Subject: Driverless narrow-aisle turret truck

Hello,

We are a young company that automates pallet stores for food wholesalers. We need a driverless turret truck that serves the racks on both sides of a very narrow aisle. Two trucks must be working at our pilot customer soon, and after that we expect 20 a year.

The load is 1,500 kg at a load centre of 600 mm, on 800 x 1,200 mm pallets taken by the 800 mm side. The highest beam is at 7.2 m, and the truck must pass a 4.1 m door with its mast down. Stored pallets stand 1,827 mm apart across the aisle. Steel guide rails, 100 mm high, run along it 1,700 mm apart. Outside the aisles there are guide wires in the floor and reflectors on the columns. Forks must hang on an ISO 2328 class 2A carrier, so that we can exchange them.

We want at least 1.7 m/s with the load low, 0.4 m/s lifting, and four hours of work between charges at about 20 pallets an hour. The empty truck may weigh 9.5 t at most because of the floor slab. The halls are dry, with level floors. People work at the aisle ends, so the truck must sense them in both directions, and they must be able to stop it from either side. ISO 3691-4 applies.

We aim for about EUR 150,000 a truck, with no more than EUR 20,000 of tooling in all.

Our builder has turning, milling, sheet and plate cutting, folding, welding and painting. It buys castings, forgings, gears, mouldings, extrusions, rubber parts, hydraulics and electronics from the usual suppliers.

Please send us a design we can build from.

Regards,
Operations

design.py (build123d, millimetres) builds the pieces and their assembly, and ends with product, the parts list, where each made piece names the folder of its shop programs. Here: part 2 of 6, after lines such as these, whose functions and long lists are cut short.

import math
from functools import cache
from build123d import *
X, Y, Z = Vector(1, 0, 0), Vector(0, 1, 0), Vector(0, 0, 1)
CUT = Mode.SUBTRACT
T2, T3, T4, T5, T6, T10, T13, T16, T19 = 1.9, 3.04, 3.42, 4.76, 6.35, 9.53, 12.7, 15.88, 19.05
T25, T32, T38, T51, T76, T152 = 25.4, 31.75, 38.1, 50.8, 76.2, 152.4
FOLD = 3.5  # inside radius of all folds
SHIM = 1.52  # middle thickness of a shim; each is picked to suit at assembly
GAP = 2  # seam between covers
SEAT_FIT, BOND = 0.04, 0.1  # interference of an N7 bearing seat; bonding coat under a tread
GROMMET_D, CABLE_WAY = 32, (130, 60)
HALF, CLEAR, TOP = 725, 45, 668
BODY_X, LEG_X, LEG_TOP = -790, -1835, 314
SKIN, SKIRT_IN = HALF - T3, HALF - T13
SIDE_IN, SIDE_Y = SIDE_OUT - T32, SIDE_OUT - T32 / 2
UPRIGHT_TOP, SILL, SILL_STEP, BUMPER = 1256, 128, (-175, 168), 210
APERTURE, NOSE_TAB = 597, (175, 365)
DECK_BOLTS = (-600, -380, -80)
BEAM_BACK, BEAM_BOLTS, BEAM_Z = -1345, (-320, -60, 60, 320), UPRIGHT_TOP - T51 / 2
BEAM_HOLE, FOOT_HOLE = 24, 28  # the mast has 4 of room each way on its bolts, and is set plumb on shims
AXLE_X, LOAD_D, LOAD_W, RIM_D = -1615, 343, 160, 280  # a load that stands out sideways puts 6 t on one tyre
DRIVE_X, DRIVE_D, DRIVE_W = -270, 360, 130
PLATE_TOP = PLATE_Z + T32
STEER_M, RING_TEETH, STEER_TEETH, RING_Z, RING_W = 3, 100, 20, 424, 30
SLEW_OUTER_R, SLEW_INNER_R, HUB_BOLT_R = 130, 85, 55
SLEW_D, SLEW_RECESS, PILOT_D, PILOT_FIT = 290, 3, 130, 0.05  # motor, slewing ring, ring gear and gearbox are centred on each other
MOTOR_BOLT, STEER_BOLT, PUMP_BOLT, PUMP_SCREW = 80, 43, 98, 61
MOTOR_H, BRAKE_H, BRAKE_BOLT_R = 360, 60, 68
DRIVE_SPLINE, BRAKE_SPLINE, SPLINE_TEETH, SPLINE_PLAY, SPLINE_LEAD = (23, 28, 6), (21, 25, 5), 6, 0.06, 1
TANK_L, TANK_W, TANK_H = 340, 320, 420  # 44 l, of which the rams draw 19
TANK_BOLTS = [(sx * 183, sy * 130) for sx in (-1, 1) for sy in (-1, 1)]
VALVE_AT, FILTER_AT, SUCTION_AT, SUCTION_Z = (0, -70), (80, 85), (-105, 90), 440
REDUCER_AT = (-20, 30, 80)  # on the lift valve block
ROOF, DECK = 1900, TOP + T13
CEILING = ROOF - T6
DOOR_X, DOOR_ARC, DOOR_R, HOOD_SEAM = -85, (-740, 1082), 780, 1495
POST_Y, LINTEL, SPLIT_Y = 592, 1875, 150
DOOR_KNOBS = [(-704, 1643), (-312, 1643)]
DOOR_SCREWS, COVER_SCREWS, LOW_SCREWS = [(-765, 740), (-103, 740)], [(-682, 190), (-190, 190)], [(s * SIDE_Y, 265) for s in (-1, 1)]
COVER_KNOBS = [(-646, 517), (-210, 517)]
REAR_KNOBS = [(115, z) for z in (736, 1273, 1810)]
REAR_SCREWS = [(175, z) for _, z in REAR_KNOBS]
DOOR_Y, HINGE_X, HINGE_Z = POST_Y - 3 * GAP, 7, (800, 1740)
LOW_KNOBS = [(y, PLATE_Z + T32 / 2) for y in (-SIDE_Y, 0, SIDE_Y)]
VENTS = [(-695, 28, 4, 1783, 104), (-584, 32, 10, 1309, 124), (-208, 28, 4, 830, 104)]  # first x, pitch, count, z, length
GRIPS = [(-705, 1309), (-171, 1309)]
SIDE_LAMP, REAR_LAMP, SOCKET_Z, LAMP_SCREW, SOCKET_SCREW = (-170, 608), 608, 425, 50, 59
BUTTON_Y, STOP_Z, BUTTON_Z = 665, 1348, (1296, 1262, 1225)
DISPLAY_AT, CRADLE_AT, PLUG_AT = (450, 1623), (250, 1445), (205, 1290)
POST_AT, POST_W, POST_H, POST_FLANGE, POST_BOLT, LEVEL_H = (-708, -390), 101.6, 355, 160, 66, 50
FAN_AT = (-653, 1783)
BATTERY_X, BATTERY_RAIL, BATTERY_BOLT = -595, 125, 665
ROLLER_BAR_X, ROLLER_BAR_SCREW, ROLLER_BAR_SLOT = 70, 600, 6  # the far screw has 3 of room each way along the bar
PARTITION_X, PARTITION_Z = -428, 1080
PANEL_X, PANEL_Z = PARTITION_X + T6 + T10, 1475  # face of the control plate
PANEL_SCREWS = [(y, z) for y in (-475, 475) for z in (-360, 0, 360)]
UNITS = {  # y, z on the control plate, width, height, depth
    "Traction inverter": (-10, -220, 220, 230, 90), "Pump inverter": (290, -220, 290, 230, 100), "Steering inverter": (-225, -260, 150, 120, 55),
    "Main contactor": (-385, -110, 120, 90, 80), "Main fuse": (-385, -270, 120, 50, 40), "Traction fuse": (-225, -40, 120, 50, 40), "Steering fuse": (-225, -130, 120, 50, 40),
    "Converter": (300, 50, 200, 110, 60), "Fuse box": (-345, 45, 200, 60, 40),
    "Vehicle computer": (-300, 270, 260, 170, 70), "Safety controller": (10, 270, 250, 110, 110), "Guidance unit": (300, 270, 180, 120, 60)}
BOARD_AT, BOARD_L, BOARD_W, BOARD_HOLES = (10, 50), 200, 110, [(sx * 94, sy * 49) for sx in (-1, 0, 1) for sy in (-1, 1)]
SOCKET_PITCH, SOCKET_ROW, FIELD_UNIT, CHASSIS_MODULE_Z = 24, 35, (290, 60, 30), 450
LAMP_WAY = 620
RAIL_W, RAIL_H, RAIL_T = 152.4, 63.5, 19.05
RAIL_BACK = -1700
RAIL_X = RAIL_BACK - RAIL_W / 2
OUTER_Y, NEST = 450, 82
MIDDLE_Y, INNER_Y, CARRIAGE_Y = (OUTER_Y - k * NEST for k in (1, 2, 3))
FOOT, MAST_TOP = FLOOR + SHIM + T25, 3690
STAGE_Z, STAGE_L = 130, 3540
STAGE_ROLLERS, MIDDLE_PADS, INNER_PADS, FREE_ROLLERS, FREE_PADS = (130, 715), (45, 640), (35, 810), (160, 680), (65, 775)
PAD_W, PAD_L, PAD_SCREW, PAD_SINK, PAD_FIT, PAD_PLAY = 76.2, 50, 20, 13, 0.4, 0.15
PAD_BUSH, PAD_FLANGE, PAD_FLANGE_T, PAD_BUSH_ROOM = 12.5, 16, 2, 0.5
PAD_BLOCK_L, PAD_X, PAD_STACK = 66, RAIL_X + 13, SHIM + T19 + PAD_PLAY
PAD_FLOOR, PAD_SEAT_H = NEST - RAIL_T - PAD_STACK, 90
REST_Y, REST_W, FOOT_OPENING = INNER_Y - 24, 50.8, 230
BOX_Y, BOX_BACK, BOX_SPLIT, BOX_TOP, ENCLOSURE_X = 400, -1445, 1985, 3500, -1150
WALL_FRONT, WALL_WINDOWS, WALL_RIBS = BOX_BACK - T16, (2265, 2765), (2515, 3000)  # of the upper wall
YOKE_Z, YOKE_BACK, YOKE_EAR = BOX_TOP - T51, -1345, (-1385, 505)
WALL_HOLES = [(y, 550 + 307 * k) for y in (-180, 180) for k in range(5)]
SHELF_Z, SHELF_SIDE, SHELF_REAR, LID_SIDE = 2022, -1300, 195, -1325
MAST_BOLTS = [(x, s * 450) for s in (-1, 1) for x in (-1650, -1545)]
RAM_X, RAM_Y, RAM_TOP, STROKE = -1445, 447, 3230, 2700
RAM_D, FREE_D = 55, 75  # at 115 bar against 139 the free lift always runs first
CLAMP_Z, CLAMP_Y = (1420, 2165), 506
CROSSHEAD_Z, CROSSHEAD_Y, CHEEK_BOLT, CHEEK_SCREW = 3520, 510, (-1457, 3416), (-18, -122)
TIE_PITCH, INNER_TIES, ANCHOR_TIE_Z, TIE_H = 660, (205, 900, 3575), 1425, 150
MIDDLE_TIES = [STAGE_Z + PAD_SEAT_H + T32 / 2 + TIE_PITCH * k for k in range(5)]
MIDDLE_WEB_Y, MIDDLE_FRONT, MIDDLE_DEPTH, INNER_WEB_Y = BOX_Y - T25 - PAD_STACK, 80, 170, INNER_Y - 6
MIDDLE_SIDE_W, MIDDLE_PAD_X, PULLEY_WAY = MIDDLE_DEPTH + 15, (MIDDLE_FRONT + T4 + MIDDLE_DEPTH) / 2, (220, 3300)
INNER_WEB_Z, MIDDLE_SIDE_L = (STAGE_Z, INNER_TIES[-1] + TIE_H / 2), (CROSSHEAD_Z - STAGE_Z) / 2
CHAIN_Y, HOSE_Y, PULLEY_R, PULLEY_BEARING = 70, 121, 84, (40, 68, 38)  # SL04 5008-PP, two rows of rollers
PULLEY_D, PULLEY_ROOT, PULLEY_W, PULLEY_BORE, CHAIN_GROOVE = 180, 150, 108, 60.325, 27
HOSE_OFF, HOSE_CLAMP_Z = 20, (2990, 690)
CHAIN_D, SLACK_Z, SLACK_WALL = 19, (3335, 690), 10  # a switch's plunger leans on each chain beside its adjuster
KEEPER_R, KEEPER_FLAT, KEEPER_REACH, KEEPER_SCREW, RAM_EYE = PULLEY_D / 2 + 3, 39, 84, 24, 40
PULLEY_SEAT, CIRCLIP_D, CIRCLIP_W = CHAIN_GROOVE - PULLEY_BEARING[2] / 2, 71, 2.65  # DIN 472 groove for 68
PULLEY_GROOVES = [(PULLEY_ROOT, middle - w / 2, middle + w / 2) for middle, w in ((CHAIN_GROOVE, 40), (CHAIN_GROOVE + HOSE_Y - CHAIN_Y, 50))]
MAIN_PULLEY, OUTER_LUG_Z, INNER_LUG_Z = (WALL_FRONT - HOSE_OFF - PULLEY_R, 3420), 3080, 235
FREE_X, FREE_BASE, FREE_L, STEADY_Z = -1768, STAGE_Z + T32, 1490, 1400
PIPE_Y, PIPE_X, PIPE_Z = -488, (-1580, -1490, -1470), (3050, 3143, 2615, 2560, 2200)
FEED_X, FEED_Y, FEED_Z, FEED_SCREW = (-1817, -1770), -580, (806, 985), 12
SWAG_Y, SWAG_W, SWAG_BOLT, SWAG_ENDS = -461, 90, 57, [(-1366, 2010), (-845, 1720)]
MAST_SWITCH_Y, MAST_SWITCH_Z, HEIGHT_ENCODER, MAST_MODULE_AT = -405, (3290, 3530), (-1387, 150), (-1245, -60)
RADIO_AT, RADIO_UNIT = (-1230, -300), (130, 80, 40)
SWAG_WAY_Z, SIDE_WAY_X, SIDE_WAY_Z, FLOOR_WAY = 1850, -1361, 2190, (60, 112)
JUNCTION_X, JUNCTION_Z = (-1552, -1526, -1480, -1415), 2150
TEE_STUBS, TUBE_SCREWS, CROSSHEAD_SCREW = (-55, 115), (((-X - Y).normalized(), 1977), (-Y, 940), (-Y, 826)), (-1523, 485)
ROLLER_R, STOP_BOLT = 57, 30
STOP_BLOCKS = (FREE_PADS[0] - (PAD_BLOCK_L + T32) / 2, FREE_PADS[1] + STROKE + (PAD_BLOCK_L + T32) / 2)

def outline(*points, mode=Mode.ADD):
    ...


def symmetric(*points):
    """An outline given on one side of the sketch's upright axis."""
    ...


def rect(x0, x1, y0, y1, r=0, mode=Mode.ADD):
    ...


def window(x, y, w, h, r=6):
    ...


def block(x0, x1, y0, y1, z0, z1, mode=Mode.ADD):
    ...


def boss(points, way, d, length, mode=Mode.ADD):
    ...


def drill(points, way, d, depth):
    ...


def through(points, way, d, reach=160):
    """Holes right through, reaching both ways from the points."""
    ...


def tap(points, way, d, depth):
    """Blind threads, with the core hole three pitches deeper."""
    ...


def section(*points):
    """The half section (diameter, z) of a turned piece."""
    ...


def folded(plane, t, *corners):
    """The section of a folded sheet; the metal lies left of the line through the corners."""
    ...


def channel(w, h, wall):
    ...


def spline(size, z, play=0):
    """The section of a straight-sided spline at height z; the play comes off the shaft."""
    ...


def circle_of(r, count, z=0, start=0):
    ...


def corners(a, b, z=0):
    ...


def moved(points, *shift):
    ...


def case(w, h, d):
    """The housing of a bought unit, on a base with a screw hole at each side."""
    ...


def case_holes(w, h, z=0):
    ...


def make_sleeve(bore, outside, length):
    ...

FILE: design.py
def make_drive_hub():
    w = DRIVE_W
    with BuildPart() as p:
        revolve(section((232, 0), (RIM_D - 2, 0), (RIM_D, 1), (RIM_D, w - 1), (RIM_D - 2, w), (232, w), (230, w - 1), (230, 90), (62, 90), (60, 89), (60, 68), (230, 68), (230, 1)), Axis.Z)
        through(circle_of(HUB_BOLT_R, 6), Z, 13.5)
    return p.part


def motor_body(flange, bolt, hole, d, h):
    """An upright motor on a square flange, with a slotted end shield."""
    block(-flange / 2, flange / 2, -flange / 2, flange / 2, 0, 15)
    through(corners(bolt, bolt), Z, hole, 16)
    revolve(section((0, 15), (d, 15), (d, 0.75 * h), (1.1 * d, 0.77 * h), (1.1 * d, h - 6), (1.1 * d - 12, h), (0, h)), Axis.Z)
    with Locations((0, 0, 0.88 * h)), PolarLocations(0.55 * d, 16):
        Box(0.08 * d, 0.07 * d, 0.14 * h, mode=CUT)


def make_traction_stator():
    with BuildPart() as p:
        motor_body(190, MOTOR_BOLT, 13.5, 180, MOTOR_H)
        boss([(0, 0, 0)], -Z, PILOT_D - PILOT_FIT, 8)
        block(85, 125, -45, 45, 200, 260)
        through([(0, 0, 0)], Z, 35.1, 400)
        drill([(0, 0, 39.9)], Z, 111, 260.2)
        drill(circle_of(BRAKE_BOLT_R, 3, MOTOR_H), -Z, 8, 18)
    return p.part


def make_traction_rotor():
    with BuildPart() as p:
        revolve(section((0, -112), (20, -112), (22, -111), (22, -60), (35, -60), (35, 40), (110, 40), (110, 300), (35, 300), (35, MOTOR_H), (20, MOTOR_H), (20, MOTOR_H + 57), (18, MOTOR_H + 58), (0, MOTOR_H + 58)), Axis.Z)
        extrude(spline(DRIVE_SPLINE, -60, SPLINE_PLAY), amount=-48)
        extrude(spline(BRAKE_SPLINE, MOTOR_H, SPLINE_PLAY), amount=30)
    return p.part


def make_brake_magnet():
    with BuildPart() as p:
        revolve(section((40, 0), (160, 0), (160, BRAKE_H), (40, BRAKE_H), (40, 20.2), (118, 20.2), (118, 7.8), (40, 7.8)), Axis.Z)
        through(circle_of(BRAKE_BOLT_R, 3), Z, 9)
        drill([(0, y, BRAKE_H) for y, _, _ in case_holes(90, 58)], -Z, 6, 12)
    return p.part


def make_brake_disc():
    with BuildPart() as p:
        revolve(section((BRAKE_SPLINE[1] + 2 * SPLINE_LEAD, 0), (36, 0), (36, 8), (114, 8), (114, 20), (36, 20), (36, 26), (0, 26), (0, SPLINE_LEAD + BRAKE_SPLINE[1] / 2)), Axis.Z)
        extrude(spline(BRAKE_SPLINE, 0), amount=26, mode=CUT)
    return p.part


def make_encoder(*plugs):
    """Contactless absolute encoder that reads a magnet on the shaft's end."""
    with BuildPart() as p:
        with BuildSketch():
            SlotOverall(90, 30)
        extrude(amount=6)
        boss([(0, 0, 0)], Z, 58, 30)
        for way in plugs:
            boss([way * 25 + Z * 18], way, 12, 16)  # M12 plug
        through(case_holes(90, 58), Z, 6.6)
    return p.part


def make_steering_case():
    with BuildPart() as p:
        motor_body(110, STEER_BOLT, 9, 96, 380)
        boss([(0, 0, 0)], -Z, 49.8, 20)
        boss([(0, 0, 380)], Z, 58, 35)
        boss([(0, s * 14, 415) for s in (-1, 1)], Z, 12, 14)  # the encoder's two M12 plugs
        block(45, 75, -25, 25, 230, 280)
        drill([(0, 0, -20)], Z, 35.1, 90)
        drill([(0, 0, 39.9)], Z, 70, 30.2)
    return p.part


def make_steering_output():
    seat = RING_Z + RING_W - PLATE_TOP
    with BuildPart() as p:
        revolve(section((0, seat - 29.5), (27.98, seat - 29.5), (27.98, seat), (35, seat), (35, 40), (68, 40), (68, 70), (0, 70)), Axis.Z)
        block(10, 15, -4, 4, seat - 28, seat - 2, CUT)
        drill([(0, 0, seat - 29.5)], Z, 12, 24)
    return p.part


def make_pump_motor():
    with BuildPart() as p:
        motor_body(230, PUMP_BOLT, 13.5, 220, 450)
        block(105, 145, -50, 50, 250, 320)
        drill([(s * PUMP_SCREW, 0, 0) for s in (-1, 1)], Z, 10, 22)
    return p.part


def make_gear_pump():
    with BuildPart() as p:
        boss([(0, 0, 0)], -Z, 146, 45)
        with BuildSketch(Plane.XY.offset(-45)):
            RectangleRounded(100, 116, 25)
        extrude(amount=-120)
        boss([(-30, -30, -120)], -X, 32, 22)  # pressure
        boss([(-30, 22, -120)], -X, 52, 22)  # suction
        through([(s * PUMP_SCREW, 0, 0) for s in (-1, 1)], Z, 11, 46)
    return p.part


def make_tank_base():
    with BuildPart() as p:
        with BuildSketch():
            RectangleRounded(TANK_L + 50, TANK_W + 14, 8)
        extrude(amount=T6)
        through(TANK_BOLTS, Z, 9)
        through([SUCTION_AT], Z, 61)
        through([(SUCTION_AT[0], SUCTION_AT[1] + s * 42, 0) for s in (-1, 1)], Z, 6)
    return p.part


def make_tank_wall():
    with BuildPart() as p:
        extrude(folded(Plane.XY, T3, (-TANK_L / 2, 0), (-TANK_L / 2, -TANK_W / 2), (TANK_L / 2, -TANK_W / 2), (TANK_L / 2, 0)), amount=TANK_H)
    return p.part


def make_tank_baffle():
    """The oil runs round its free end, from the return filter to the outlet."""
    with BuildPart() as p:
        block(-T3 / 2, T3 / 2, -TANK_W / 4, TANK_W / 2 - T3, 0, TANK_H - 60)
    return p.part


def make_tank_outlet():
    """z = 0 is the tank's underside."""
    drop = PLATE_TOP - SUCTION_Z
    with BuildPart() as p:
        with BuildSketch():
            SlotOverall(104, 76, rotation=90)
        extrude(amount=-6)
        boss([(0, 0, 0)], Z, 60, 90)  # strainer
        boss([(0, 0, 0)], -Z, 56, drop + 28)
        boss([(0, 0, -drop)], -X, 40, 50)
        boss([(0, 0, -drop)], -Z, 16, 48)  # drain cock
        through([(0, s * 42, 0) for s in (-1, 1)], Z, 6.6, 7)
    return p.part


def make_tank_lid():
    with BuildPart() as p:
        with BuildSketch():
            RectangleRounded(TANK_L + 12, TANK_W + 12, 10)
        extrude(amount=T6)
        through([FILTER_AT], Z, 72)
        through(moved(case_holes(220, 110), *VALVE_AT) + moved(case_holes(112, 90), *FILTER_AT), Z, 6)
    return p.part


def make_lift_valve_block():
    with BuildPart() as p:
        case(220, 110, 80)
        boss([(x, -20, 80) for x in (-60, -20, 20, 60)], Z, 36, 60)
        drill([REDUCER_AT], -Z, 20, 35)
    return p.part


def make_reducing_valve():
    """A cartridge in the gallery that supplies the head."""
    with BuildPart() as p:
        revolve(section((0, -34), (17, -34), (17, -14), (20, -14), (20, 0), (22, 0), (22, 50), (12, 50), (12, 68), (0, 68)), Axis.Z)
        with BuildSketch():
            RegularPolygon(13.5, 6, major_radius=False)
        extrude(amount=16)
    return p.part


def make_return_filter():
    with BuildPart() as p:
        case(112, 90, 40)
        boss([(0, 0, -160)], Z, 70, 225)
        boss([(0, 0, -160)], -Z, 36, TANK_H - 220)  # it ends under the oil at full lift
    return p.part


# Cabinet

def make_deck():
    with BuildPart() as p:
        with BuildSketch():
            rect(BODY_X, -T3, -SKIN, SKIN, 5)
            rect(-425, -45, -507, 507, 4, CUT)
        extrude(amount=T13)
        through([(x, s * SIDE_Y, 0) for x in DECK_BOLTS for s in (-1, 1)], Z, 13.5)
        through([(SIDE_LAMP[0], s * LAMP_WAY, 0) for s in (-1, 1)], Z, 18)
        through(moved(corners(ROLLER_BAR_X, ROLLER_BAR_SCREW), BATTERY_X, 0), Z, 6)
    return p.part


def make_battery_rail():
    with BuildPart() as p:
        block(-25.4, 25.4, -700, 700, 0, 19.05)
        through([(0, s * BATTERY_BOLT, 0) for s in (-1, 1)], Z, 12)
    return p.part


def make_roller_bar():
    with BuildPart() as p:
        block(-15, 15, -640, 640, 0, 16)
        boss([(-9, 80 * k, 19.05 - 8.5) for k in range(-7, 8)], X, 17, 18)
        for d, depth in ((6.6, 16), (11, 7)):
            drill([(0, -ROLLER_BAR_SCREW, 16)], -Z, d, depth)
            with BuildSketch(Plane.XY.offset(16)), Locations((0, ROLLER_BAR_SCREW)):
                SlotCenterToCenter(ROLLER_BAR_SLOT, d, rotation=90)
            extrude(amount=-depth, mode=CUT)
    return p.part


def vent(first, pitch, count, z, length, mode=Mode.ADD):
    with Locations(*[(first + k * pitch, z) for k in range(count)]):
        SlotOverall(length, 11, rotation=90, mode=mode)


def make_side_frame():
    with BuildPart() as p:
        with BuildSketch(Plane.XZ):
            rect(BODY_X + T6, -T3 - T6, DECK, CEILING)
            rect(BATTERY_X - 156, BATTERY_X + 156, DECK - 20, 1612, 10, CUT)
            rect(-405, -115, 720, 1480, 10, CUT)
            vent(*VENTS[0], mode=CUT)  # guards the fan while the door is off
        extrude(amount=T6 / 2, both=True)
        through([(x, 0, z) for x, z in DOOR_KNOBS + DOOR_SCREWS], Y, 6)
        through([(FAN_AT[0] + a, 0, FAN_AT[1] + a) for a in (-52.5, 52.5)], Y, 4)
    return p.part


def make_front_wall():
    with BuildPart() as p:
        with BuildSketch(Plane.YZ):
            rect(-SKIN, SKIN, DECK, CEILING)
            window(SWAG_Y - 9, SWAG_WAY_Z, *CABLE_WAY, 14)
        extrude(amount=T6)
        through([(0, SWAG_Y + s * SWAG_BOLT, SWAG_ENDS[1][1] + 60) for s in (-1, 1)], X, 6)
    return p.part


def make_rear_frame():
    with BuildPart() as p:
        with BuildSketch(Plane.YZ):
            rect(FOLD - SKIN, SKIN - FOLD, DECK, CEILING)
            rect(-560, 95, 715, 1845, 10, CUT)
            rect(188, 560, 715, 1845, 10, CUT)
            for s in (-1, 1):
                window(s * BUTTON_Y, 1286, 50, 180, 10)
        extrude(amount=-T6)
        through([(0, y, z) for y, z in REAR_KNOBS + REAR_SCREWS], X, 6)
    return p.part


def make_partition():
    with BuildPart() as p:
        with BuildSketch(Plane.YZ):
            rect(T6 - SKIN, SKIN - T6, PARTITION_Z, CEILING)
            for s in (-1, 1):
                window(s * 600, 1735, 170, 250, 20)
        extrude(amount=T6)
        through([(0, y, PANEL_Z + z) for y, z in PANEL_SCREWS], X, 6)
    return p.part


def make_roof():
    with BuildPart() as p:
        with BuildSketch() as s:
            rect(BODY_X, -T3, -SKIN, SKIN)
            fillet(s.vertices().group_by(Axis.X)[-1], FOLD)
        extrude(amount=T6)
        through([POST_AT], Z, GROMMET_D + 2)
        through(moved(corners(POST_BOLT, POST_BOLT), *POST_AT), Z, 6)
    return p.part


def corner_sheet(front):
    """A sheet folded round the near rear corner, which is its origin."""
    return folded(Plane.XY, T3, (front, 0), (0, 0), (0, HALF - POST_Y))


def make_near_post():
    with BuildPart() as p:
        extrude(corner_sheet(DOOR_X + GAP), amount=HOOD_SEAM - TOP - 2 * GAP)
        through([(0, HALF - BUTTON_Y, z - TOP - GAP) for z in (STOP_Z, *BUTTON_Z)], X, 22.5)  # IEC 60947-5-1 button holes
    return p.part


def make_far_post():
    with BuildPart() as p:
        add(mirror(make_near_post(), Plane.XZ, mode=Mode.PRIVATE))
    return p.part


def door_shape(grow):
    """The side door's outline: an upright edge, an arc and a level top."""
    x, z = DOOR_ARC
    with BuildSketch(Plane.XZ) as s:
        with Locations(DOOR_ARC):
            Circle(DOOR_R + grow)
        rect(BODY_X - grow, x, z, z + DOOR_R + grow)
        rect(BODY_X - grow, DOOR_X + grow, TOP + GAP, z)
        rect(BODY_X - grow, DOOR_X + grow, TOP + GAP, ROOF, mode=Mode.INTERSECT)
    return s.sketch


def make_near_hood():
    with BuildPart() as p:
        extrude(corner_sheet(BODY_X), amount=ROOF - HOOD_SEAM)
        extrude(Pos(0, 0, -HOOD_SEAM) * door_shape(GAP), amount=T6, both=True, mode=CUT)
    return p.part


def make_far_hood():
    with BuildPart() as p:
        add(mirror(make_near_hood(), Plane.XZ, mode=Mode.PRIVATE))
    return p.part


def make_lintel():
    with BuildPart() as p:
        block(-T3, 0, GAP - POST_Y, POST_Y - GAP, 0, ROOF - LINTEL)
    return p.part


def make_side_door():
    with BuildPart() as p:
        extrude(door_shape(0), amount=T3 / 2, both=True)
        with BuildSketch(Plane.XZ):
            for row in VENTS:
                vent(*row)
            with Locations(*GRIPS):
                Rectangle(42, 120)
        extrude(amount=T3, both=True, mode=CUT)
        through([(x, 0, z) for x, z in DOOR_KNOBS + DOOR_SCREWS], Y, 7.5)
    return p.part


def make_side_cover():
    with BuildPart() as p:
        with BuildSketch(Plane.XZ):
            outline((BODY_X + 1, SILL + 1), (SILL_STEP[0] - 1, SILL + 1), (SILL_STEP[0] - 1, SILL_STEP[1] + 1), (-T19 - 1, SILL_STEP[1] + 1), (-T19 - 1, TOP), (BODY_X + 1, TOP))
        extrude(amount=T3 / 2, both=True)
        through([(x, 0, z) for x, z in COVER_KNOBS + COVER_SCREWS], Y, 7.5)
        through([(SIDE_LAMP[0], 0, SIDE_LAMP[1])], Y, 14)
        through([(SIDE_LAMP[0] + s * LAMP_SCREW, 0, SIDE_LAMP[1]) for s in (-1, 1)], Y, 3)
    return p.part


def make_rear_cover():
    with BuildPart() as p:
        with BuildSketch(Plane.YZ):
            symmetric((NOSE_TAB[0] + GAP, NOSE_TAB[1] + GAP), (NOSE_TAB[0] + GAP, BUMPER + GAP), (APERTURE - GAP, BUMPER + GAP), (APERTURE - GAP, TOP - GAP))
            window(0, SOCKET_Z, 100, 44, 0)
        extrude(amount=-T3)
        through([(0, y, z) for y, z in LOW_KNOBS + LOW_SCREWS], X, 7.5)
        through([(0, 0, REAR_LAMP)], X, 14)
        through([(0, s * y, z) for s in (-1, 1) for y, z in ((LAMP_SCREW, REAR_LAMP), (SOCKET_SCREW, SOCKET_Z))], X, 3)
    return p.part


def make_rear_door():
    with BuildPart() as p:
        block(-T3, 0, -DOOR_Y, SPLIT_Y, TOP + 2 * GAP, LINTEL - 2 * GAP)
        through([(0, y, z) for y, z in REAR_KNOBS], X, 7.5)
    return p.part


def hinge_half(low):
    """A knuckle whose fin is welded in the seam between door and post."""
    boss([(0, 0, low)], Z, 13, 40)
    block(-HINGE_X - 2.5, 0, (DOOR_Y - POST_Y) / 2, (POST_Y - DOOR_Y) / 2, low, low + 40)


def make_hinge_pin():
    with BuildPart() as p:
        hinge_half(-40)
        boss([(0, 0, 0)], Z, 8, 22)
    return p.part


def make_hinge_socket():
    with BuildPart() as p:
        hinge_half(0)
        drill([(0, 0, 0)], Z, 8.2, 24)
    return p.part


def make_service_panel():
    with BuildPart() as p:
        with BuildSketch(Plane.YZ):
            rect(SPLIT_Y + 1, DOOR_Y, TOP + 2 * GAP, LINTEL - 2 * GAP)
            window(*DISPLAY_AT, 150, 108, 0)
        extrude(amount=-T3)
        through([(0, y, z) for y, z in REAR_SCREWS], X, 6.6)
        through([(0, *PLUG_AT)], X, 22.5)
    return p.part


def make_cradle():
    with BuildPart() as p:
        extrude(folded(Plane.XY, T3, (92, 76), (0, 76), (0, -76), (92, -76)), amount=55, both=True)
        with BuildSketch(Plane.XZ):
            outline((30, 55), (92, 25), (92, 55))
        extrude(amount=80, both=True, mode=CUT)
    return p.part


def make_cradle_floor():
    with BuildPart() as p:
        with BuildSketch() as s:
            rect(T3, 92, T3 - 76, 76 - T3)
            chamfer(s.vertices().group_by(Axis.X)[0], 5)
        extrude(amount=-T3)
    return p.part


def make_pendant():
    with BuildPart() as p:
        with BuildSketch(Plane.XZ) as s:
            outline((T3, -45), (112, -45), (112, 5), (50, 50), (T3, 50))
            fillet(s.vertices(), 6)
        extrude(amount=68, both=True)
        boss([(85, y, 22) for y in (-45, -15)], Vector(45, 0, 62), 16, 7)
        drill([(T3, 0, 0)], X, 50.2, 10)
    return p.part


def make_pendant_magnet():
    with BuildPart() as p:
        boss([(T3, 0, 0)], X, 50, 10)
    return p.part


def make_pendant_stop():
    with BuildPart() as p:
        revolve(section((0, 0), (18, 0), (18, 10), (32, 10), (32, 17), (22, 22), (0, 22)), Axis.Z)
    return p.part


def panel_stem(wall):
    revolve(section((0, 0), (0, -wall - 32), (21, -wall - 32), (22, -wall - 5), (23.5, -wall - 0.1), (22, -wall - 0.1), (22, 0)), Axis.Z)


@cache
def make_stop_button(wall):
    with BuildPart() as p:
        revolve(section((0, 0), (30, 0), (30, 10), (22, 12), (22, 22), (40, 22), (40, 33), (28, 42), (0, 44)), Axis.Z)
        panel_stem(wall)
    return p.part


def make_push_button():
    with BuildPart() as p:
        revolve(section((0, 0), (29, 0), (29, 9), (23, 10), (23, 13), (0, 13)), Axis.Z)
        panel_stem(T3)
    return p.part


def make_pendant_plug():
    with BuildPart() as p:
        boss([(0, 0, 0)], Z, 30, 50)
        boss([(0, 0, 35)], -Y, 26, 110)
        panel_stem(T3)
    return p.part


def snap_body(w, h, depth):
    """The body of a part that snaps into a w x h cut-out in 3 mm sheet."""
    block(0.2 - w / 2, w / 2 - 0.2, 0.2 - h / 2, h / 2 - 0.2, -depth, 0)
    with BuildSketch(Plane.XZ) as barbs:
        symmetric((w / 2 - 0.2, -T3 - 6), (w / 2 + 0.5, -T3 - 0.1))
    extrude(barbs.sketch, amount=h / 4, both=True)


def make_grip():
    with BuildPart() as p:
        with BuildSketch():
            RectangleRounded(50, 128, 4)
        extrude(amount=2)
        snap_body(42, 120, 20)
        block(-19, 19, -57, 57, -18, 2, CUT)
    return p.part


def make_display():
    with BuildPart() as p:
        with BuildSketch():
            RectangleRounded(168, 126, 5)
        extrude(amount=8)
        snap_body(150, 108, 40)
        block(-58, 58, -45, 45, 6, 8, CUT)
    return p.part


def make_display_glass():
    with BuildPart() as p:
        block(-58, 58, -45, 45, 6, 7.5)
    return p.part


def make_charging_socket():
    with BuildPart() as p:
        block(-68, 68, -26, 26, 0, 4)
        block(-49.5, 49.5, -21.5, 21.5, -32, 0)
        through([(s * SOCKET_SCREW, 0, 0) for s in (-1, 1)], Z, 3.4)
        drill([(x, 0, 4) for x in (-30, 30)], -Z, 22, 26)
    return p.part


def make_lamp():
    with BuildPart() as p:
        with BuildSketch():
            RectangleRounded(122, 42, 14)
        extrude(amount=18)
        fillet(p.edges().group_by(Axis.Z)[-1], 6)
        through([(s * LAMP_SCREW, 0, 0) for s in (-1, 1)], Z, 3.4)
        drill([(s * LAMP_SCREW, 0, 6) for s in (-1, 1)], Z, 10, 15)
    return p.part


def make_stop_box():
    with BuildPart() as p:
        case(110, 85, 50)
        with BuildSketch(Plane.XZ.offset(85 / 2)), Locations((0, 25)):
            RegularPolygon(10, 6, major_radius=False)  # cable gland
        extrude(amount=20)
    return p.part


def make_box_button():
    with BuildPart() as p:
        revolve(section((0, 0), (24, 0), (24, 14), (40, 14), (40, 25), (28, 34), (0, 36)), Axis.Z)
    return p.part


def make_rear_scanner():
    with BuildPart() as p:
        case(140, 110, 104)
        revolve_at = Plane((0, -55, 54), z_dir=-Y)
        with Locations(revolve_at):
            Cone(50, 42, 58, align=(Align.CENTER, Align.CENTER, Align.MIN))
    return p.part


def make_front_scanner():
    with BuildPart() as p:
        case(132, 100, 40)
        with Locations((0, 0, 40)):
            Cone(40, 48, 32, align=(Align.CENTER, Align.CENTER, Align.MIN))
    return p.part


def make_wire_antenna():
    with BuildPart() as p:
        case(280, 80, 45)
    return p.part


def make_post_flange():
    with BuildPart() as p:
        with BuildSketch():
            RectangleRounded(POST_FLANGE, POST_FLANGE, 8)
        extrude(amount=T10)
        through([(0, 0, 0)], Z, GROMMET_D)
        through(corners(POST_BOLT, POST_BOLT), Z, 6.6)
    return p.part


def make_laser_post():
    with BuildPart() as p:
        with BuildSketch():
            RectangleRounded(POST_W, POST_W, 2 * T5)
            RectangleRounded(POST_W - 2 * T5, POST_W - 2 * T5, T5, mode=CUT)
        extrude(amount=POST_H)
        drill([(POST_W / 2, 0, POST_H - 45)], -X, 25, T5)
    return p.part


def make_level_spacer():
    return make_sleeve(9, 18, LEVEL_H)


def make_level_plate():
    with BuildPart() as p:
        with BuildSketch():
            RectangleRounded(POST_FLANGE + 10, POST_FLANGE + 10, 8)
        extrude(amount=T10)
        through([(0, 0, 0)], Z, 24)
        through(corners(POST_BOLT, POST_BOLT), Z, 6)
        through(corners(40, 40), Z, 6.6)
    return p.part


def make_navigation_scanner():
    with BuildPart() as p:
        with BuildSketch():
            RectangleRounded(106, 106, 10)
        extrude(amount=42)
        with Locations((0, 0, 42)):
            Cone(52, 44, 28, align=(Align.CENTER, Align.CENTER, Align.MIN))
        drill(corners(40, 40), Z, 6, 12)
    return p.part


def make_scanner_window():
    with BuildPart() as p:
        revolve(section((0, 0), (72, 0), (70, 52), (62, 56), (0, 56)), Axis.Z)
    return p.part


# Battery and controls

def make_battery():
    with BuildPart() as p:
        block(-150, 150, -640, 640, 0, 860)
        block(-150, 150, -690, 690, 0, 12)
        through(corners(BATTERY_RAIL, BATTERY_BOLT), Z, 13.5, 13)
        block(-50, 70, -630, -500, 860, 900)
        for s in (-1, 1):
            block(-35, 35, *sorted((s * 640, s * 690)), 100, 116)  # pulling eyes
            drill([(0, s * 662, 100)], Z, 30, 16)
        for y in (-330, -110, 110, 330):
            block(-135, 135, y - 100, y + 100, 860, 868)
    return p.part


def make_control_plate():
    with BuildPart() as p:
        with BuildSketch():
            RectangleRounded(980, 760, 10)
        extrude(amount=-T10)
        through(PANEL_SCREWS, Z, 6.6)
        through([at for y, z, w, h, _ in UNITS.values() for at in moved(case_holes(w, h), y, z)], Z, 6)
        through(moved(BOARD_HOLES, *BOARD_AT), Z, 3)
    return p.part


@cache
def make_inverter(name):
    w, h, d = UNITS[name][2:]
    with BuildPart() as p:
        case(w, h, d)
        boss([(k * (w - 60) / 4, -h / 4, d) for k in range(-2, 3)], Z, 16, 14)  # B+, B-, U, V, W
        block(-25, 25, h / 4 - 12, h / 4 + 12, d, d + 14)  # keyed signal plug
    return p.part


@cache
def make_power_part(name):
    w, h, d = UNITS[name][2:]
    with BuildPart() as p:
        case(w, h, d)
        boss([(s * 28, 0, d) for s in (-1, 1)], Z, 16, 14)
    return p.part


@cache
def make_module(w, h, d, rows=1):
    with BuildPart() as p:
        case(w, h, d)
        with Locations((0, 0, d)), GridLocations(14, 1, int((w - 50) // 14), 1):
            Box(6, h - 20, 8, mode=CUT)
        last = (w - 50) // 2 // SOCKET_PITCH
        boss([(k * SOCKET_PITCH, -h / 2, d / 2 + row * SOCKET_ROW) for k in range(-last, last + 1) for row in range(rows)], -Y, 13, 10)  # M12 sockets
    return p.part


@cache
def make_field_module(w, h, d):
    with BuildPart() as p:
        case(w, h, d)
        last = (w - 50) // 2 // SOCKET_PITCH
        boss([(k * SOCKET_PITCH, 0, d) for k in range(-last, last + 1)], Z, 13, 10)  # M12 sockets
    return p.part


def make_relay_board():
    with BuildPart() as p:
        Box(BOARD_L, BOARD_W, 1.6, align=(Align.CENTER, Align.CENTER, Align.MIN))
        through(BOARD_HOLES, Z, 3.2)
    return p.part


def make_board_spacer():
    with BuildPart() as p:
        with BuildSketch():
            RegularPolygon(2.75, 6, major_radius=False)
        extrude(amount=10)
        boss([(0, 0, 0)], -Z, 3, 6)
        drill([(0, 0, 10)], -Z, 3, 7)
    return p.part


def make_fan():
    with BuildPart() as p:
        with BuildSketch():
            RectangleRounded(120, 120, 6)
            Circle(57, mode=CUT)
            Circle(22)
            with PolarLocations(39, 7):
                Rectangle(40, 14, rotation=20)
        extrude(amount=25)
        for d in (58, 76, 94):
            revolve(section((d, 23), (d + 5, 23), (d + 5, 25), (d, 25)), Axis.Z)  # finger guard
        through(corners(52.5, 52.5), Z, 4.5)
    return p.part


# Mast. The rails are hot-rolled mast profile; each frame is straightened after welding, its rollers are picked to suit,
# and its pads are shimmed to the narrowest place of their tracks, which are dressed smooth and left bare

def make_outer_rail():
    length = MAST_TOP - T13 - FOOT
    with BuildPart() as p:
        extrude(channel(RAIL_W, RAIL_H, RAIL_T), amount=length)
        tap([(s * (RAIL_W - RAIL_T) / 2, RAIL_H / 2, length) for s in (-1, 1)], -Z, 10, 22)
        for s in (-1, 1):
            tap([(s * RAIL_W / 2, OUTER_Y + MAST_SWITCH_Y, z - FOOT + a) for z in MAST_SWITCH_Z for a, _, _ in case_holes(120, 30)], -s * X, 6, 10)
        tap([(sum(FEED_X) / 2 - RAIL_X, 0, FEED_Z[1] - FOOT + s * FEED_SCREW) for s in (-1, 1)], Y, 6, 12)
    return p.part


def make_rail_cap():
    with BuildPart() as p:
        block(-RAIL_W / 2 - 4, RAIL_W / 2 + 4, -4, RAIL_H, 0, T13)
        through([(s * (RAIL_W - RAIL_T) / 2, RAIL_H / 2, 0) for s in (-1, 1)], Z, 11)
    return p.part


def make_stage_rail():
    with BuildPart() as p:
        extrude(channel(RAIL_W, RAIL_H, RAIL_T), amount=STAGE_L)
        through([(0, 0, z) for z in STAGE_ROLLERS], Y, 50)
        through([(s * STOP_BOLT, 0, z) for z in STOP_BLOCKS for s in (-1, 1)], Y, 10)
    return p.part


def make_carriage_stop():
    with BuildPart() as p:
        block(-50, 50, -T32 / 2, T32 / 2, 0, T25)
        through([(s * STOP_BOLT, 0, 0) for s in (-1, 1)], Z, 11)
    return p.part


def make_mast_roller():
    """It has 0.3 of play in the channel. Its stub ends flush with the web, which is the track of the next frame's pads."""
    with BuildPart() as p:
        revolve(section((0, -RAIL_T), (49.9, -RAIL_T), (49.9, 0), (70, 0), (70, 21), (110, 21), (2 * ROLLER_R, 23), (2 * ROLLER_R, 56), (110, 58), (0, 58)), Axis.Z)
    return p.part


PAD_SCREWS = [(s * PAD_SCREW, 0, 0) for s in (-1, 1)]


def make_side_pad():
    """Its ends are bevelled to lead in; it may wear by 4 before the screws are near."""
    with BuildPart() as p:
        block(-PAD_W / 2, PAD_W / 2, -PAD_L / 2, PAD_L / 2, 0, T19)
        chamfer(p.edges().filter_by(Axis.X).group_by(Axis.Z)[-1], 2)
        through(PAD_SCREWS, Z, PAD_BUSH + PAD_BUSH_ROOM)
        drill(moved(PAD_SCREWS, 0, 0, T19), -Z, PAD_FLANGE + PAD_BUSH_ROOM, PAD_SINK + PAD_FLANGE_T)
    return p.part


def make_pad_bush():
    """It takes the screw's force down to the shim, so the plastic isn't squeezed."""
    top = T19 - PAD_SINK
    with BuildPart() as p:
        revolve(section((8.5, 0), (PAD_BUSH - 0.6, 0), (PAD_BUSH, 0.3), (PAD_BUSH, top - PAD_FLANGE_T), (PAD_FLANGE, top - PAD_FLANGE_T), (PAD_FLANGE, top), (8.5, top)), Axis.Z)
    return p.part


def make_pad_shim():
    with BuildPart() as p:
        with BuildSketch():
            RectangleRounded(PAD_W - 1, PAD_L - 1, 2)
        extrude(amount=SHIM)
        through(PAD_SCREWS, Z, 9)
    return p.part


def make_pad_block():
    """z = 0 is the floor of its slot, whose lips take the pad's drag."""
    with BuildPart() as p:
        block(-PAD_W / 2, PAD_W / 2, -PAD_BLOCK_L / 2, PAD_BLOCK_L / 2, -PAD_FLOOR, T51 - PAD_FLOOR)
        block(-PAD_W / 2, PAD_W / 2, -(PAD_L + PAD_FIT) / 2, (PAD_L + PAD_FIT) / 2, 0, T51, CUT)
        tap(PAD_SCREWS, -Z, 8, 16)
    return p.part


def make_pad_seat():
    """It stands between the middle frame's webs, behind the window that holds a pad."""
    half = MIDDLE_DEPTH - MIDDLE_PAD_X
    with BuildPart() as p:
        block(-half, half, -PAD_SEAT_H / 2, PAD_SEAT_H / 2, -T25, 0)
        through(PAD_SCREWS, Z, 8)
    return p.part

def make_rest_block():
    """The lowered inner frame stands on it, so a stretched chain doesn't lower the forks."""
    with BuildPart() as p:
        block(-REST_W / 2, REST_W / 2, -REST_W / 2, REST_W / 2, 0, STAGE_Z - FOOT)
    return p.part


def make_foot_shim():
    """The pair sets the mast plumb across; each is drawn out forward past the slack screws."""
    with BuildPart() as p:
        with BuildSketch():
            rect(-RAIL_W / 2, RAM_X + 50 - RAIL_X, -495, -FOOT_OPENING, 10)
            rect(MAST_BOLTS[0][0] - RAIL_X - 16, RAM_X + 100 - RAIL_X, MAST_BOLTS[0][1] - 16, MAST_BOLTS[0][1] + 18, 12, CUT)
        extrude(amount=SHIM / 2, both=True)
    return p.part


def make_mast_foot():
    with BuildPart() as p:
        with BuildSketch():
            rect(-RAIL_W / 2, RAM_X + 50 - RAIL_X, -495, 495, 10)
            rect(-RAIL_W, 220, -FOOT_OPENING, FOOT_OPENING, 30, CUT)
        extrude(amount=T25)
        through([(x - RAIL_X, y, 0) for x, y in MAST_BOLTS], Z, FOOT_HOLE)
        through([(RAM_X - RAIL_X, s * RAM_Y, 0) for s in (-1, 1)], Z, 17.5)
    return p.part


def make_lower_mast_side():
    with BuildPart() as p:
        block(0, BOX_BACK - T19 - RAIL_BACK, -T25 / 2, T25 / 2, 0, BOX_SPLIT - FOOT)
    return p.part


def make_upper_mast_side():
    with BuildPart() as p:
        block(0, WALL_FRONT - RAIL_BACK, -T25 / 2, T25 / 2, 0, YOKE_Z - BOX_SPLIT)
        through([(PIPE_X[0] - RAIL_BACK, 0, PIPE_Z[0] - BOX_SPLIT)], Y, 16)
    return p.part


def make_lower_mast_wall():
    with BuildPart() as p:
        with BuildSketch(Plane.YZ):
            rect(-BOX_Y, BOX_Y, FOOT, BOX_SPLIT)
            for y, z in WALL_HOLES:
                window(y, z, 160, 95, 8)
        extrude(amount=-T19)
        through([(0, y, BEAM_Z) for y in BEAM_BOLTS], X, 16)
        through([(0, *FLOOR_WAY)], X, 18)
    return p.part


def make_upper_mast_wall():
    with BuildPart() as p:
        with BuildSketch(Plane.YZ):
            rect(-BOX_Y, BOX_Y, 0, YOKE_Z - BOX_SPLIT)
            for z in WALL_WINDOWS:
                window(0, z - BOX_SPLIT, 320, 320, 30)
        extrude(amount=-T16)
        through([(0, s * CHAIN_Y, SLACK_Z[0] - BOX_SPLIT) for s in (-1, 1)], X, 16)
    return p.part


def make_wall_rib():
    with BuildPart() as p:
        block(0, YOKE_BACK - BOX_BACK, 5 - BOX_Y, BOX_Y - 5, -T19 / 2, T19 / 2)
        through([(HEIGHT_ENCODER[0] - BOX_BACK, HEIGHT_ENCODER[1], 0)], Z, 18)
    return p.part


def make_mast_yoke():
    """It ties the heads of the outer rails together behind the moving frames, and passes round both rams."""
    ear, wide = YOKE_EAR
    half = [(BOX_Y - 5, YOKE_BACK), (BOX_Y - 5, ear), (wide, ear), (wide, RAM_X - 65), (OUTER_Y, RAM_X - 125), (OUTER_Y, RAIL_BACK), (BOX_Y - T25, RAIL_BACK), (BOX_Y - T25, WALL_FRONT)]
    with BuildPart() as p:
        with BuildSketch(Plane((0, 0, T51), x_dir=Y, z_dir=-Z)) as s:
            symmetric(*half)
            fillet(s.vertices().filter_by(lambda v: abs(v.Y - WALL_FRONT) < 0.01), 20)
        extrude(amount=T51)
        through([(RAM_X, s * RAM_Y, 0) for s in (-1, 1)], Z, 73)
        through([HEIGHT_ENCODER], Z, 18)
    return p.part


def make_chain_lug():
    """Its origin lies between the two anchors; it is welded on at +X."""
    with BuildPart() as p:
        block(-24, HOSE_OFF, -92, 92, 0, T38)
        through([(0, s * CHAIN_Y, 0) for s in (-1, 1)], Z, 17.5)
    return p.part


def make_foot_lug():
    with BuildPart() as p:
        block(RAIL_BACK + T32 - MAIN_PULLEY[0] + PULLEY_R, 22, -92, 92, 0, T38)
        through([(0, s * CHAIN_Y, 0) for s in (-1, 1)], Z, 16)
    return p.part


def make_hose_clamp():
    with BuildPart() as p:
        with BuildSketch():
            rect(0, HOSE_OFF + 16, -32, 32, 3)
            window(HOSE_OFF, 0, 20, 52, 6)
        extrude(amount=15, both=True)
    return p.part


@cache
def make_chain_anchor(stud):
    with BuildPart() as p:
        block(-12, 12, -17, 17, 0, 55)
        boss([(0, 0, 0)], -Z, 16, stud)
        for y in (-8.2, 8.2):
            block(-12, 12, y - 3.4, y + 3.4, 25, 55, CUT)
        boss([(0, -18.7, 42)], Y, 7.9, 37.4)
    return p.part


def make_slack_switch():
    """z = 0 is its plunger's tip as the taut chain holds it in; a slack chain lets it out and the contacts open."""
    with BuildPart() as p:
        revolve(section((0, 0), (10, 0), (10, 8), (16, 8), (16, SLACK_WALL + T16 + 14), (12, SLACK_WALL + T16 + 14), (12, 52), (0, 52)), Axis.Z)
        with BuildSketch(Plane.XY.offset(SLACK_WALL + T16)):
            RegularPolygon(11, 6, major_radius=False)  # its lock nut
        extrude(amount=6)
    return p.part


def make_ram_clamp():
    with BuildPart() as p:
        with BuildSketch():
            rect(-100, 48, RAM_Y - CLAMP_Y, RAM_Y - BOX_Y, 4)
        extrude(amount=T13 / 2, both=True)
        through([(0, 0, 0)], Z, 71)
        through([(PIPE_X[2] - RAM_X, PIPE_Y + RAM_Y, 0)], Z, 12)
    return p.part


def make_gland_clamp():
    """It holds a side ram's barrel at its gland, and clears the leak hose and the leak pipe."""
    with BuildPart() as p:
        with BuildSketch():
            outline((-100, RAM_Y - BOX_Y), (-100, 12), (-48, 12), (-48, -20), (-20, -48), (20, -48), (48, -20), (48, RAM_Y - BOX_Y))
        extrude(amount=T13 / 2, both=True)
        through([(0, 0, 0)], Z, 71)
    return p.part


def make_junction_plate():
    with BuildPart() as p:
        with BuildSketch(Plane.XZ):
            rect(-200, 30, -35, CLAMP_Z[1] + T13 - SWAG_ENDS[0][1], 8)
        extrude(amount=T13)
        through([(s * 12, 0, 50) for s in (-1, 1)], Y, 6.6)
        through([(x - SWAG_ENDS[0][0], 0, JUNCTION_Z - SWAG_ENDS[0][1]) for x in JUNCTION_X], Y, 10)
    return p.part


@cache
def make_hose_elbow(stub=0):
    """24 degree cone fitting; its stud lies along -Z. A tee has a capped stub along X."""
    with BuildPart() as p:
        boss([(0, 0, -12)], Z, 10, 12)
        boss([(0, 0, 0)], Z, 19, 44)
        boss([(0, 0, 34)], -Y, 15, 50)
        with BuildSketch(Plane.XZ.offset(40)):
            with Locations((0, 34)):
                RegularPolygon(11, 6, major_radius=False)
        extrude(amount=18)
        boss([(0, -58, 34)], -Y, 19, 30)
        if stub:
            boss([(0, 0, 34)], X * stub, 12, abs(stub))
            boss([(stub, 0, 34)], -X * stub, 17, 20)
    return p.part


def shelf_blank(front):
    with BuildSketch() as s:
        rect(front - BOX_BACK, ENCLOSURE_X - T3 - BOX_BACK, T3 - BOX_Y, BOX_Y - T3)
        chamfer(s.vertices().group_by(Axis.X)[-1], 5)
    return s.sketch


def make_enclosure_floor():
    with BuildPart() as p:
        extrude(shelf_blank(BOX_BACK), amount=T19 / 2, both=True)
        for s in (-1, 1):
            tap([(SHELF_SIDE - BOX_BACK, s * (BOX_Y - T3), 0)], -s * Y, 8, 16)
        tap([(ENCLOSURE_X - T3 - BOX_BACK, s * SHELF_REAR, 0) for s in (-1, 1)], -X, 8, 16)
        through([(HEIGHT_ENCODER[0] - BOX_BACK, HEIGHT_ENCODER[1] + a, 0) for a, _, _ in case_holes(150, 110)], Z, 6)
        through([(MAST_MODULE_AT[0] - BOX_BACK, MAST_MODULE_AT[1] + a, 0) for a, _, _ in case_holes(*FIELD_UNIT[:2])], Z, 6)
        through([(RADIO_AT[0] - BOX_BACK, RADIO_AT[1] + a, 0) for a, _, _ in case_holes(*RADIO_UNIT[:2])], Z, 6)
    return p.part


def make_enclosure_lid():
    with BuildPart() as p:
        extrude(shelf_blank(YOKE_BACK), amount=T19 / 2, both=True)
        for s in (-1, 1):
            tap([(LID_SIDE - BOX_BACK, s * (BOX_Y - T3), 0)], -s * Y, 8, 16)
    return p.part


def make_enclosure():
    """Its origin is the middle of the rear face's lower edge."""
    depth, z = ENCLOSURE_X - BOX_BACK, lambda height: height - BOX_SPLIT
    with BuildPart() as p:
        extrude(folded(Plane.XY, T3, (-depth, -BOX_Y), (0, -BOX_Y), (0, BOX_Y), (-depth, BOX_Y)), amount=z(BOX_TOP))
        with BuildSketch(Plane.YZ):
            with Locations((-327, z(3290)), (-115, z(3290))):
                SlotOverall(200, 36, rotation=90)
            with Locations((0, z(3225)), (0, z(2785))):
                SlotOverall(90, 22)
        extrude(amount=-T6, mode=CUT)
        with BuildSketch(Plane.XZ):
            with Locations((-139, z(2760))), GridLocations(22, 1, 7, 1):
                SlotOverall(166, 7, rotation=90)
        extrude(amount=BOX_Y, both=True, mode=CUT)
        block(-depth, YOKE_EAR[0] + GAP - ENCLOSURE_X, -BOX_Y, BOX_Y, z(YOKE_Z - GAP), z(BOX_TOP), CUT)  # clears the yoke
        through([(0, s * SHELF_REAR, z(SHELF_Z)) for s in (-1, 1)], X, 9, 10)
        through([(SHELF_SIDE - ENCLOSURE_X, 0, z(SHELF_Z)), (LID_SIDE - ENCLOSURE_X, 0, z(BOX_TOP - T19 / 2))], Y, 9, BOX_Y)
        with BuildSketch(Plane.XZ.offset(BOX_Y)):
            with Locations((SIDE_WAY_X - ENCLOSURE_X, z(SIDE_WAY_Z))):
                RectangleRounded(*CABLE_WAY, 14, rotation=90)
        extrude(amount=-T3, mode=CUT)
    return p.part


def make_height_encoder():
    with BuildPart() as p:
        case(150, 110, 130)
        boss([(0, 0, 130)], Z, 20, 25)
    return p.part


def make_middle_tie():
    with BuildPart() as p:
        with BuildSketch():
            rect(0, MIDDLE_DEPTH, -MIDDLE_WEB_Y, MIDDLE_WEB_Y)
            rect(-100, MIDDLE_FRONT, -INNER_Y - 12, INNER_Y + 12, 60, CUT)
            window(MIDDLE_PAD_X, 0, 40, 300, 18)
        extrude(amount=T32 / 2, both=True)
    return p.part


def make_middle_side():
    with BuildPart() as p:
        block(0, MIDDLE_SIDE_W, -T6 / 2, T6 / 2, 0, MIDDLE_SIDE_L)
    return p.part


def make_lower_middle_side():
    with BuildPart() as p:
        add(make_middle_side())
        for z in MIDDLE_PADS:
            block(MIDDLE_PAD_X - (PAD_W + PAD_FIT) / 2, MIDDLE_PAD_X + (PAD_W + PAD_FIT) / 2, -T6, T6, z - (PAD_L + PAD_FIT) / 2, z + (PAD_L + PAD_FIT) / 2, CUT)
    return p.part


def middle_web(bottom, top, t, notched=False):
    with BuildPart() as p:
        with BuildSketch(Plane.YZ):
            rect(-MIDDLE_WEB_Y, MIDDLE_WEB_Y, bottom, top)
            if notched:
                rect(-PULLEY_WAY[0], PULLEY_WAY[0], PULLEY_WAY[1], top + 100, 60, CUT)
        extrude(amount=t)
    return p.part


def make_lower_middle_web():
    return middle_web(STAGE_Z, MIDDLE_TIES[2], T3)


def make_upper_middle_web():
    return middle_web(MIDDLE_TIES[2], CROSSHEAD_Z, T3, notched=True)


def make_middle_panel():
    """It closes the box between two ties."""
    return middle_web(T32 / 2, TIE_PITCH - T32 / 2, T4)


def make_top_panel():
    return middle_web(MIDDLE_TIES[-1] + T32 / 2, CROSSHEAD_Z, T4, notched=True)


def make_lower_inner_web():
    with BuildPart() as p:
        with BuildSketch(Plane.YZ):
            rect(-INNER_WEB_Y, INNER_WEB_Y, INNER_WEB_Z[0], ANCHOR_TIE_Z)
            rect(-160, 160, 0, 540, 50, CUT)  # for the foot lug and the hoses
            window(0, 1160, 300, 280, 50)
        extrude(amount=T6)
    return p.part


def make_upper_inner_web():
    with BuildPart() as p:
        with BuildSketch(Plane.YZ):
            rect(-INNER_WEB_Y, INNER_WEB_Y, ANCHOR_TIE_Z, INNER_WEB_Z[1])
            for z in (1850, 2400):
                window(0, z, 300, 320, 50)
        extrude(amount=T6)
    return p.part


def make_inner_bar():
    with BuildPart() as p:
        block(-T32 / 2, T32 / 2, -T19 / 2, T19 / 2, *INNER_WEB_Z)
    return p.part


def make_crosshead():
    with BuildPart() as p:
        with BuildSketch(Plane((0, 0, T51), x_dir=Y, z_dir=-Z)):
            symmetric((CROSSHEAD_Y, 320), (CROSSHEAD_Y, 8), (MIDDLE_Y, 8), (MIDDLE_Y, 0))
            rect(-INNER_Y - 8, INNER_Y + 8, -60, 52, 26, CUT)
        extrude(amount=T51)
        through([(RAM_X - RAIL_BACK, s * RAM_Y, 0) for s in (-1, 1)], Z, 17.5)
        tap([(CROSSHEAD_SCREW[0] - RAIL_BACK, s * CROSSHEAD_SCREW[1], T51) for s in (-1, 1)], -Z, 16, 24)  # for the crane's eyes; screws plug them
    return p.part


def make_gusset():
    """It stands under the yoke, behind the outer rail."""
    with BuildPart() as p:
        with BuildSketch(Plane.XZ):
            rect(0, 190, -220, 0)
            with Locations((55, -45)):
                SlotOverall(60, 30, rotation=60, mode=CUT)
        extrude(amount=T13 / 2, both=True)
    return p.part


def make_cheek():
    with BuildPart() as p:
        with BuildSketch(Plane.XZ) as s:
            outline((-58, 140), (-32, -192), (214, -172), (112, 140))
            fillet(s.vertices(), 14)
        extrude(amount=T16 / 2, both=True)
        through([(0, 0, 0)], Y, 16)  # for the crane's eye; a bolt plugs it
        through([(91, 0, 85), (179, 0, -147)], Y, 22)
        through([(CHEEK_SCREW[0], 0, CHEEK_SCREW[1])], Y, 8)
    return p.part


def make_pulley_hanger():
    with BuildPart() as p:
        with BuildSketch(Plane.XZ):
            symmetric((25, -48), (48, -25), (70, CROSSHEAD_Z - MAIN_PULLEY[1]))
        extrude(amount=T76 / 2, both=True)
        through([(0, 0, 0)], Y, 40)
    return p.part


def pulley_blank():
    seat, shoulder, d, w = PULLEY_BEARING[1] - SEAT_FIT, PULLEY_SEAT + PULLEY_BEARING[2], PULLEY_D, PULLEY_W
    with BuildPart() as p:
        revolve(section((seat + 2, 0), (d - 2, 0), (d, 1), (d, w - 1), (d - 2, w), (PULLEY_BORE, w), (PULLEY_BORE, shoulder), (seat, shoulder), (seat, 1)), Axis.Z)
    return p.part


def make_pulley():
    """One groove for the leaf chain, over the bearing, and one for the hoses."""
    with BuildPart() as p:
        add(pulley_blank())
        for d, low, high in PULLEY_GROOVES:
            revolve(section((d, low), (PULLEY_D + 2, low), (PULLEY_D + 2, high), (d, high)), Axis.Z, mode=CUT)
        drill([(0, 0, PULLEY_SEAT)], -Z, CIRCLIP_D, CIRCLIP_W)
    return p.part


def make_pulley_pin():
    half = CHAIN_Y + PULLEY_BEARING[2] / 2 - 0.5
    with BuildPart() as p:
        revolve(section((0, -half), (38, -half), (39.98, 1 - half), (39.98, half - 1), (38, half), (0, half)), Axis.Z)
        for s in (-1, 1):
            tap([(0, 0, s * half)], -s * Z, 12, 24)
    return p.part


def make_pulley_spacer():
    return make_sleeve(40.2, 50, CHAIN_Y - PULLEY_BEARING[2] / 2 - T76 / 2)


def make_inner_tie():
    with BuildPart() as p:
        block(0, T32, T19 - INNER_WEB_Y, INNER_WEB_Y - T19, -TIE_H / 2, TIE_H / 2)
    return p.part


def make_anchor_tie():
    with BuildPart() as p:
        add(make_inner_tie())
        tap([(T32 / 2, s * CHAIN_Y, TIE_H / 2) for s in (-1, 1)], -Z, 16, 34)
    return p.part


def make_ram_seat():
    with BuildPart() as p:
        block(-62, RAIL_BACK - FREE_X, -165, 165, -T32, 0)
        through([(0, 0, 0)], Z, 17.5)
    return p.part


def make_ram_steady():
    with BuildPart() as p:
        with BuildSketch():
            Circle(64)
            rect(0, RAIL_BACK - FREE_X, -64, 64)
        extrude(amount=T13)
        through([(0, 0, 0)], Z, 101)
    return p.part


def barrel(d, rod, length, floor):
    """A closed barrel with its gland on top and a mounting thread below."""
    boss([(0, 0, 0)], Z, d, length)
    drill([(0, 0, floor)], Z, rod + 8.2, length - floor - 60)
    drill([(0, 0, length)], -Z, rod + 0.1, 60)
    drill([(0, 0, 0)], Z, 16, 32)


def make_lift_barrel():
    with BuildPart() as p:
        barrel(70, RAM_D, RAM_TOP - FOOT, RAM_TOP - FOOT - 60 - STROKE - 80)
    return p.part


def make_lift_ram():
    """z = 0 is the barrel's top."""
    with BuildPart() as p:
        boss([(0, 0, -60 - STROKE - 80)], Z, RAM_D + 8, 80)
        boss([(0, 0, -60 - STROKE)], Z, RAM_D, 60 + STROKE + CROSSHEAD_Z - RAM_TOP)
        drill([(0, 0, CROSSHEAD_Z - RAM_TOP)], -Z, 16, 36)
    return p.part


def make_free_barrel():
    with BuildPart() as p:
        barrel(100, FREE_D, FREE_L, FREE_L - 60 - STROKE / 2 - 40)
    return p.part


def make_free_ram():
    """z = 0 is the eye's axis."""
    piston = -95 - 60 - STROKE / 2
    with BuildPart() as p:
        boss([(0, 0, piston - 40)], Z, FREE_D + 8, 40)
        boss([(0, 0, piston)], Z, FREE_D, -piston - 40)
        block(-RAM_EYE, RAM_EYE, -T76 / 2, T76 / 2, -45, RAM_EYE)
        through([(0, 0, 0)], Y, 40)
        drill([(0, s * KEEPER_SCREW, RAM_EYE) for s in (-1, 1)], -Z, 8, 16)
    return p.part


def make_chain_keeper():
    """A hood 3 over the rims of both free-lift pulleys; z = 0 is their axis."""
    eave = KEEPER_R - KEEPER_REACH + KEEPER_FLAT
    with BuildPart() as p:
        extrude(folded(Plane.XZ, T3, (-KEEPER_REACH, eave), (-KEEPER_FLAT, KEEPER_R), (KEEPER_FLAT, KEEPER_R), (KEEPER_REACH, eave)), amount=CHAIN_Y - CHAIN_GROOVE + PULLEY_W, both=True)
        through([(0, s * KEEPER_SCREW, KEEPER_R) for s in (-1, 1)], Z, 9, 10)
    return p.part


def make_keeper_post():
    return make_sleeve(9, 25, KEEPER_R - RAM_EYE)


def pipe_section(path, d, wall):
    with BuildSketch(Plane(path @ 0, z_dir=path % 0)) as s:
        Circle(d / 2)
        Circle(d / 2 - wall, mode=CUT)
    return s.sketch


LEAK_PIPE = [(x - PIPE_X[0], 0, z - PIPE_Z[0]) for x, z in zip((PIPE_X[0], PIPE_X[0], PIPE_X[1], PIPE_X[1], PIPE_X[2], PIPE_X[2]), (PIPE_Z[0], PIPE_Z[1], *PIPE_Z[1:]))]
FEED_PIPE = [(0, 0, FEED_Z[0] - FEED_Z[1]), (0, 0, 0), (0, -OUTER_Y - 25 - FEED_Y, 0)]
BOW = [(0, 0, 0), (0, 0, 50), (90, 0, 240), (255, 0, 240)]


@cache
def make_pipe(points, d, wall, radius):
    with BuildPart() as p:
        with BuildLine() as way:
            FilletPolyline(*points, radius=radius)
        sweep(pipe_section(way.wire(), d, wall), way.wire())
    return p.part


def make_leak_pipe():
    return make_pipe(tuple(LEAK_PIPE), 15.875, 1.5, 32)
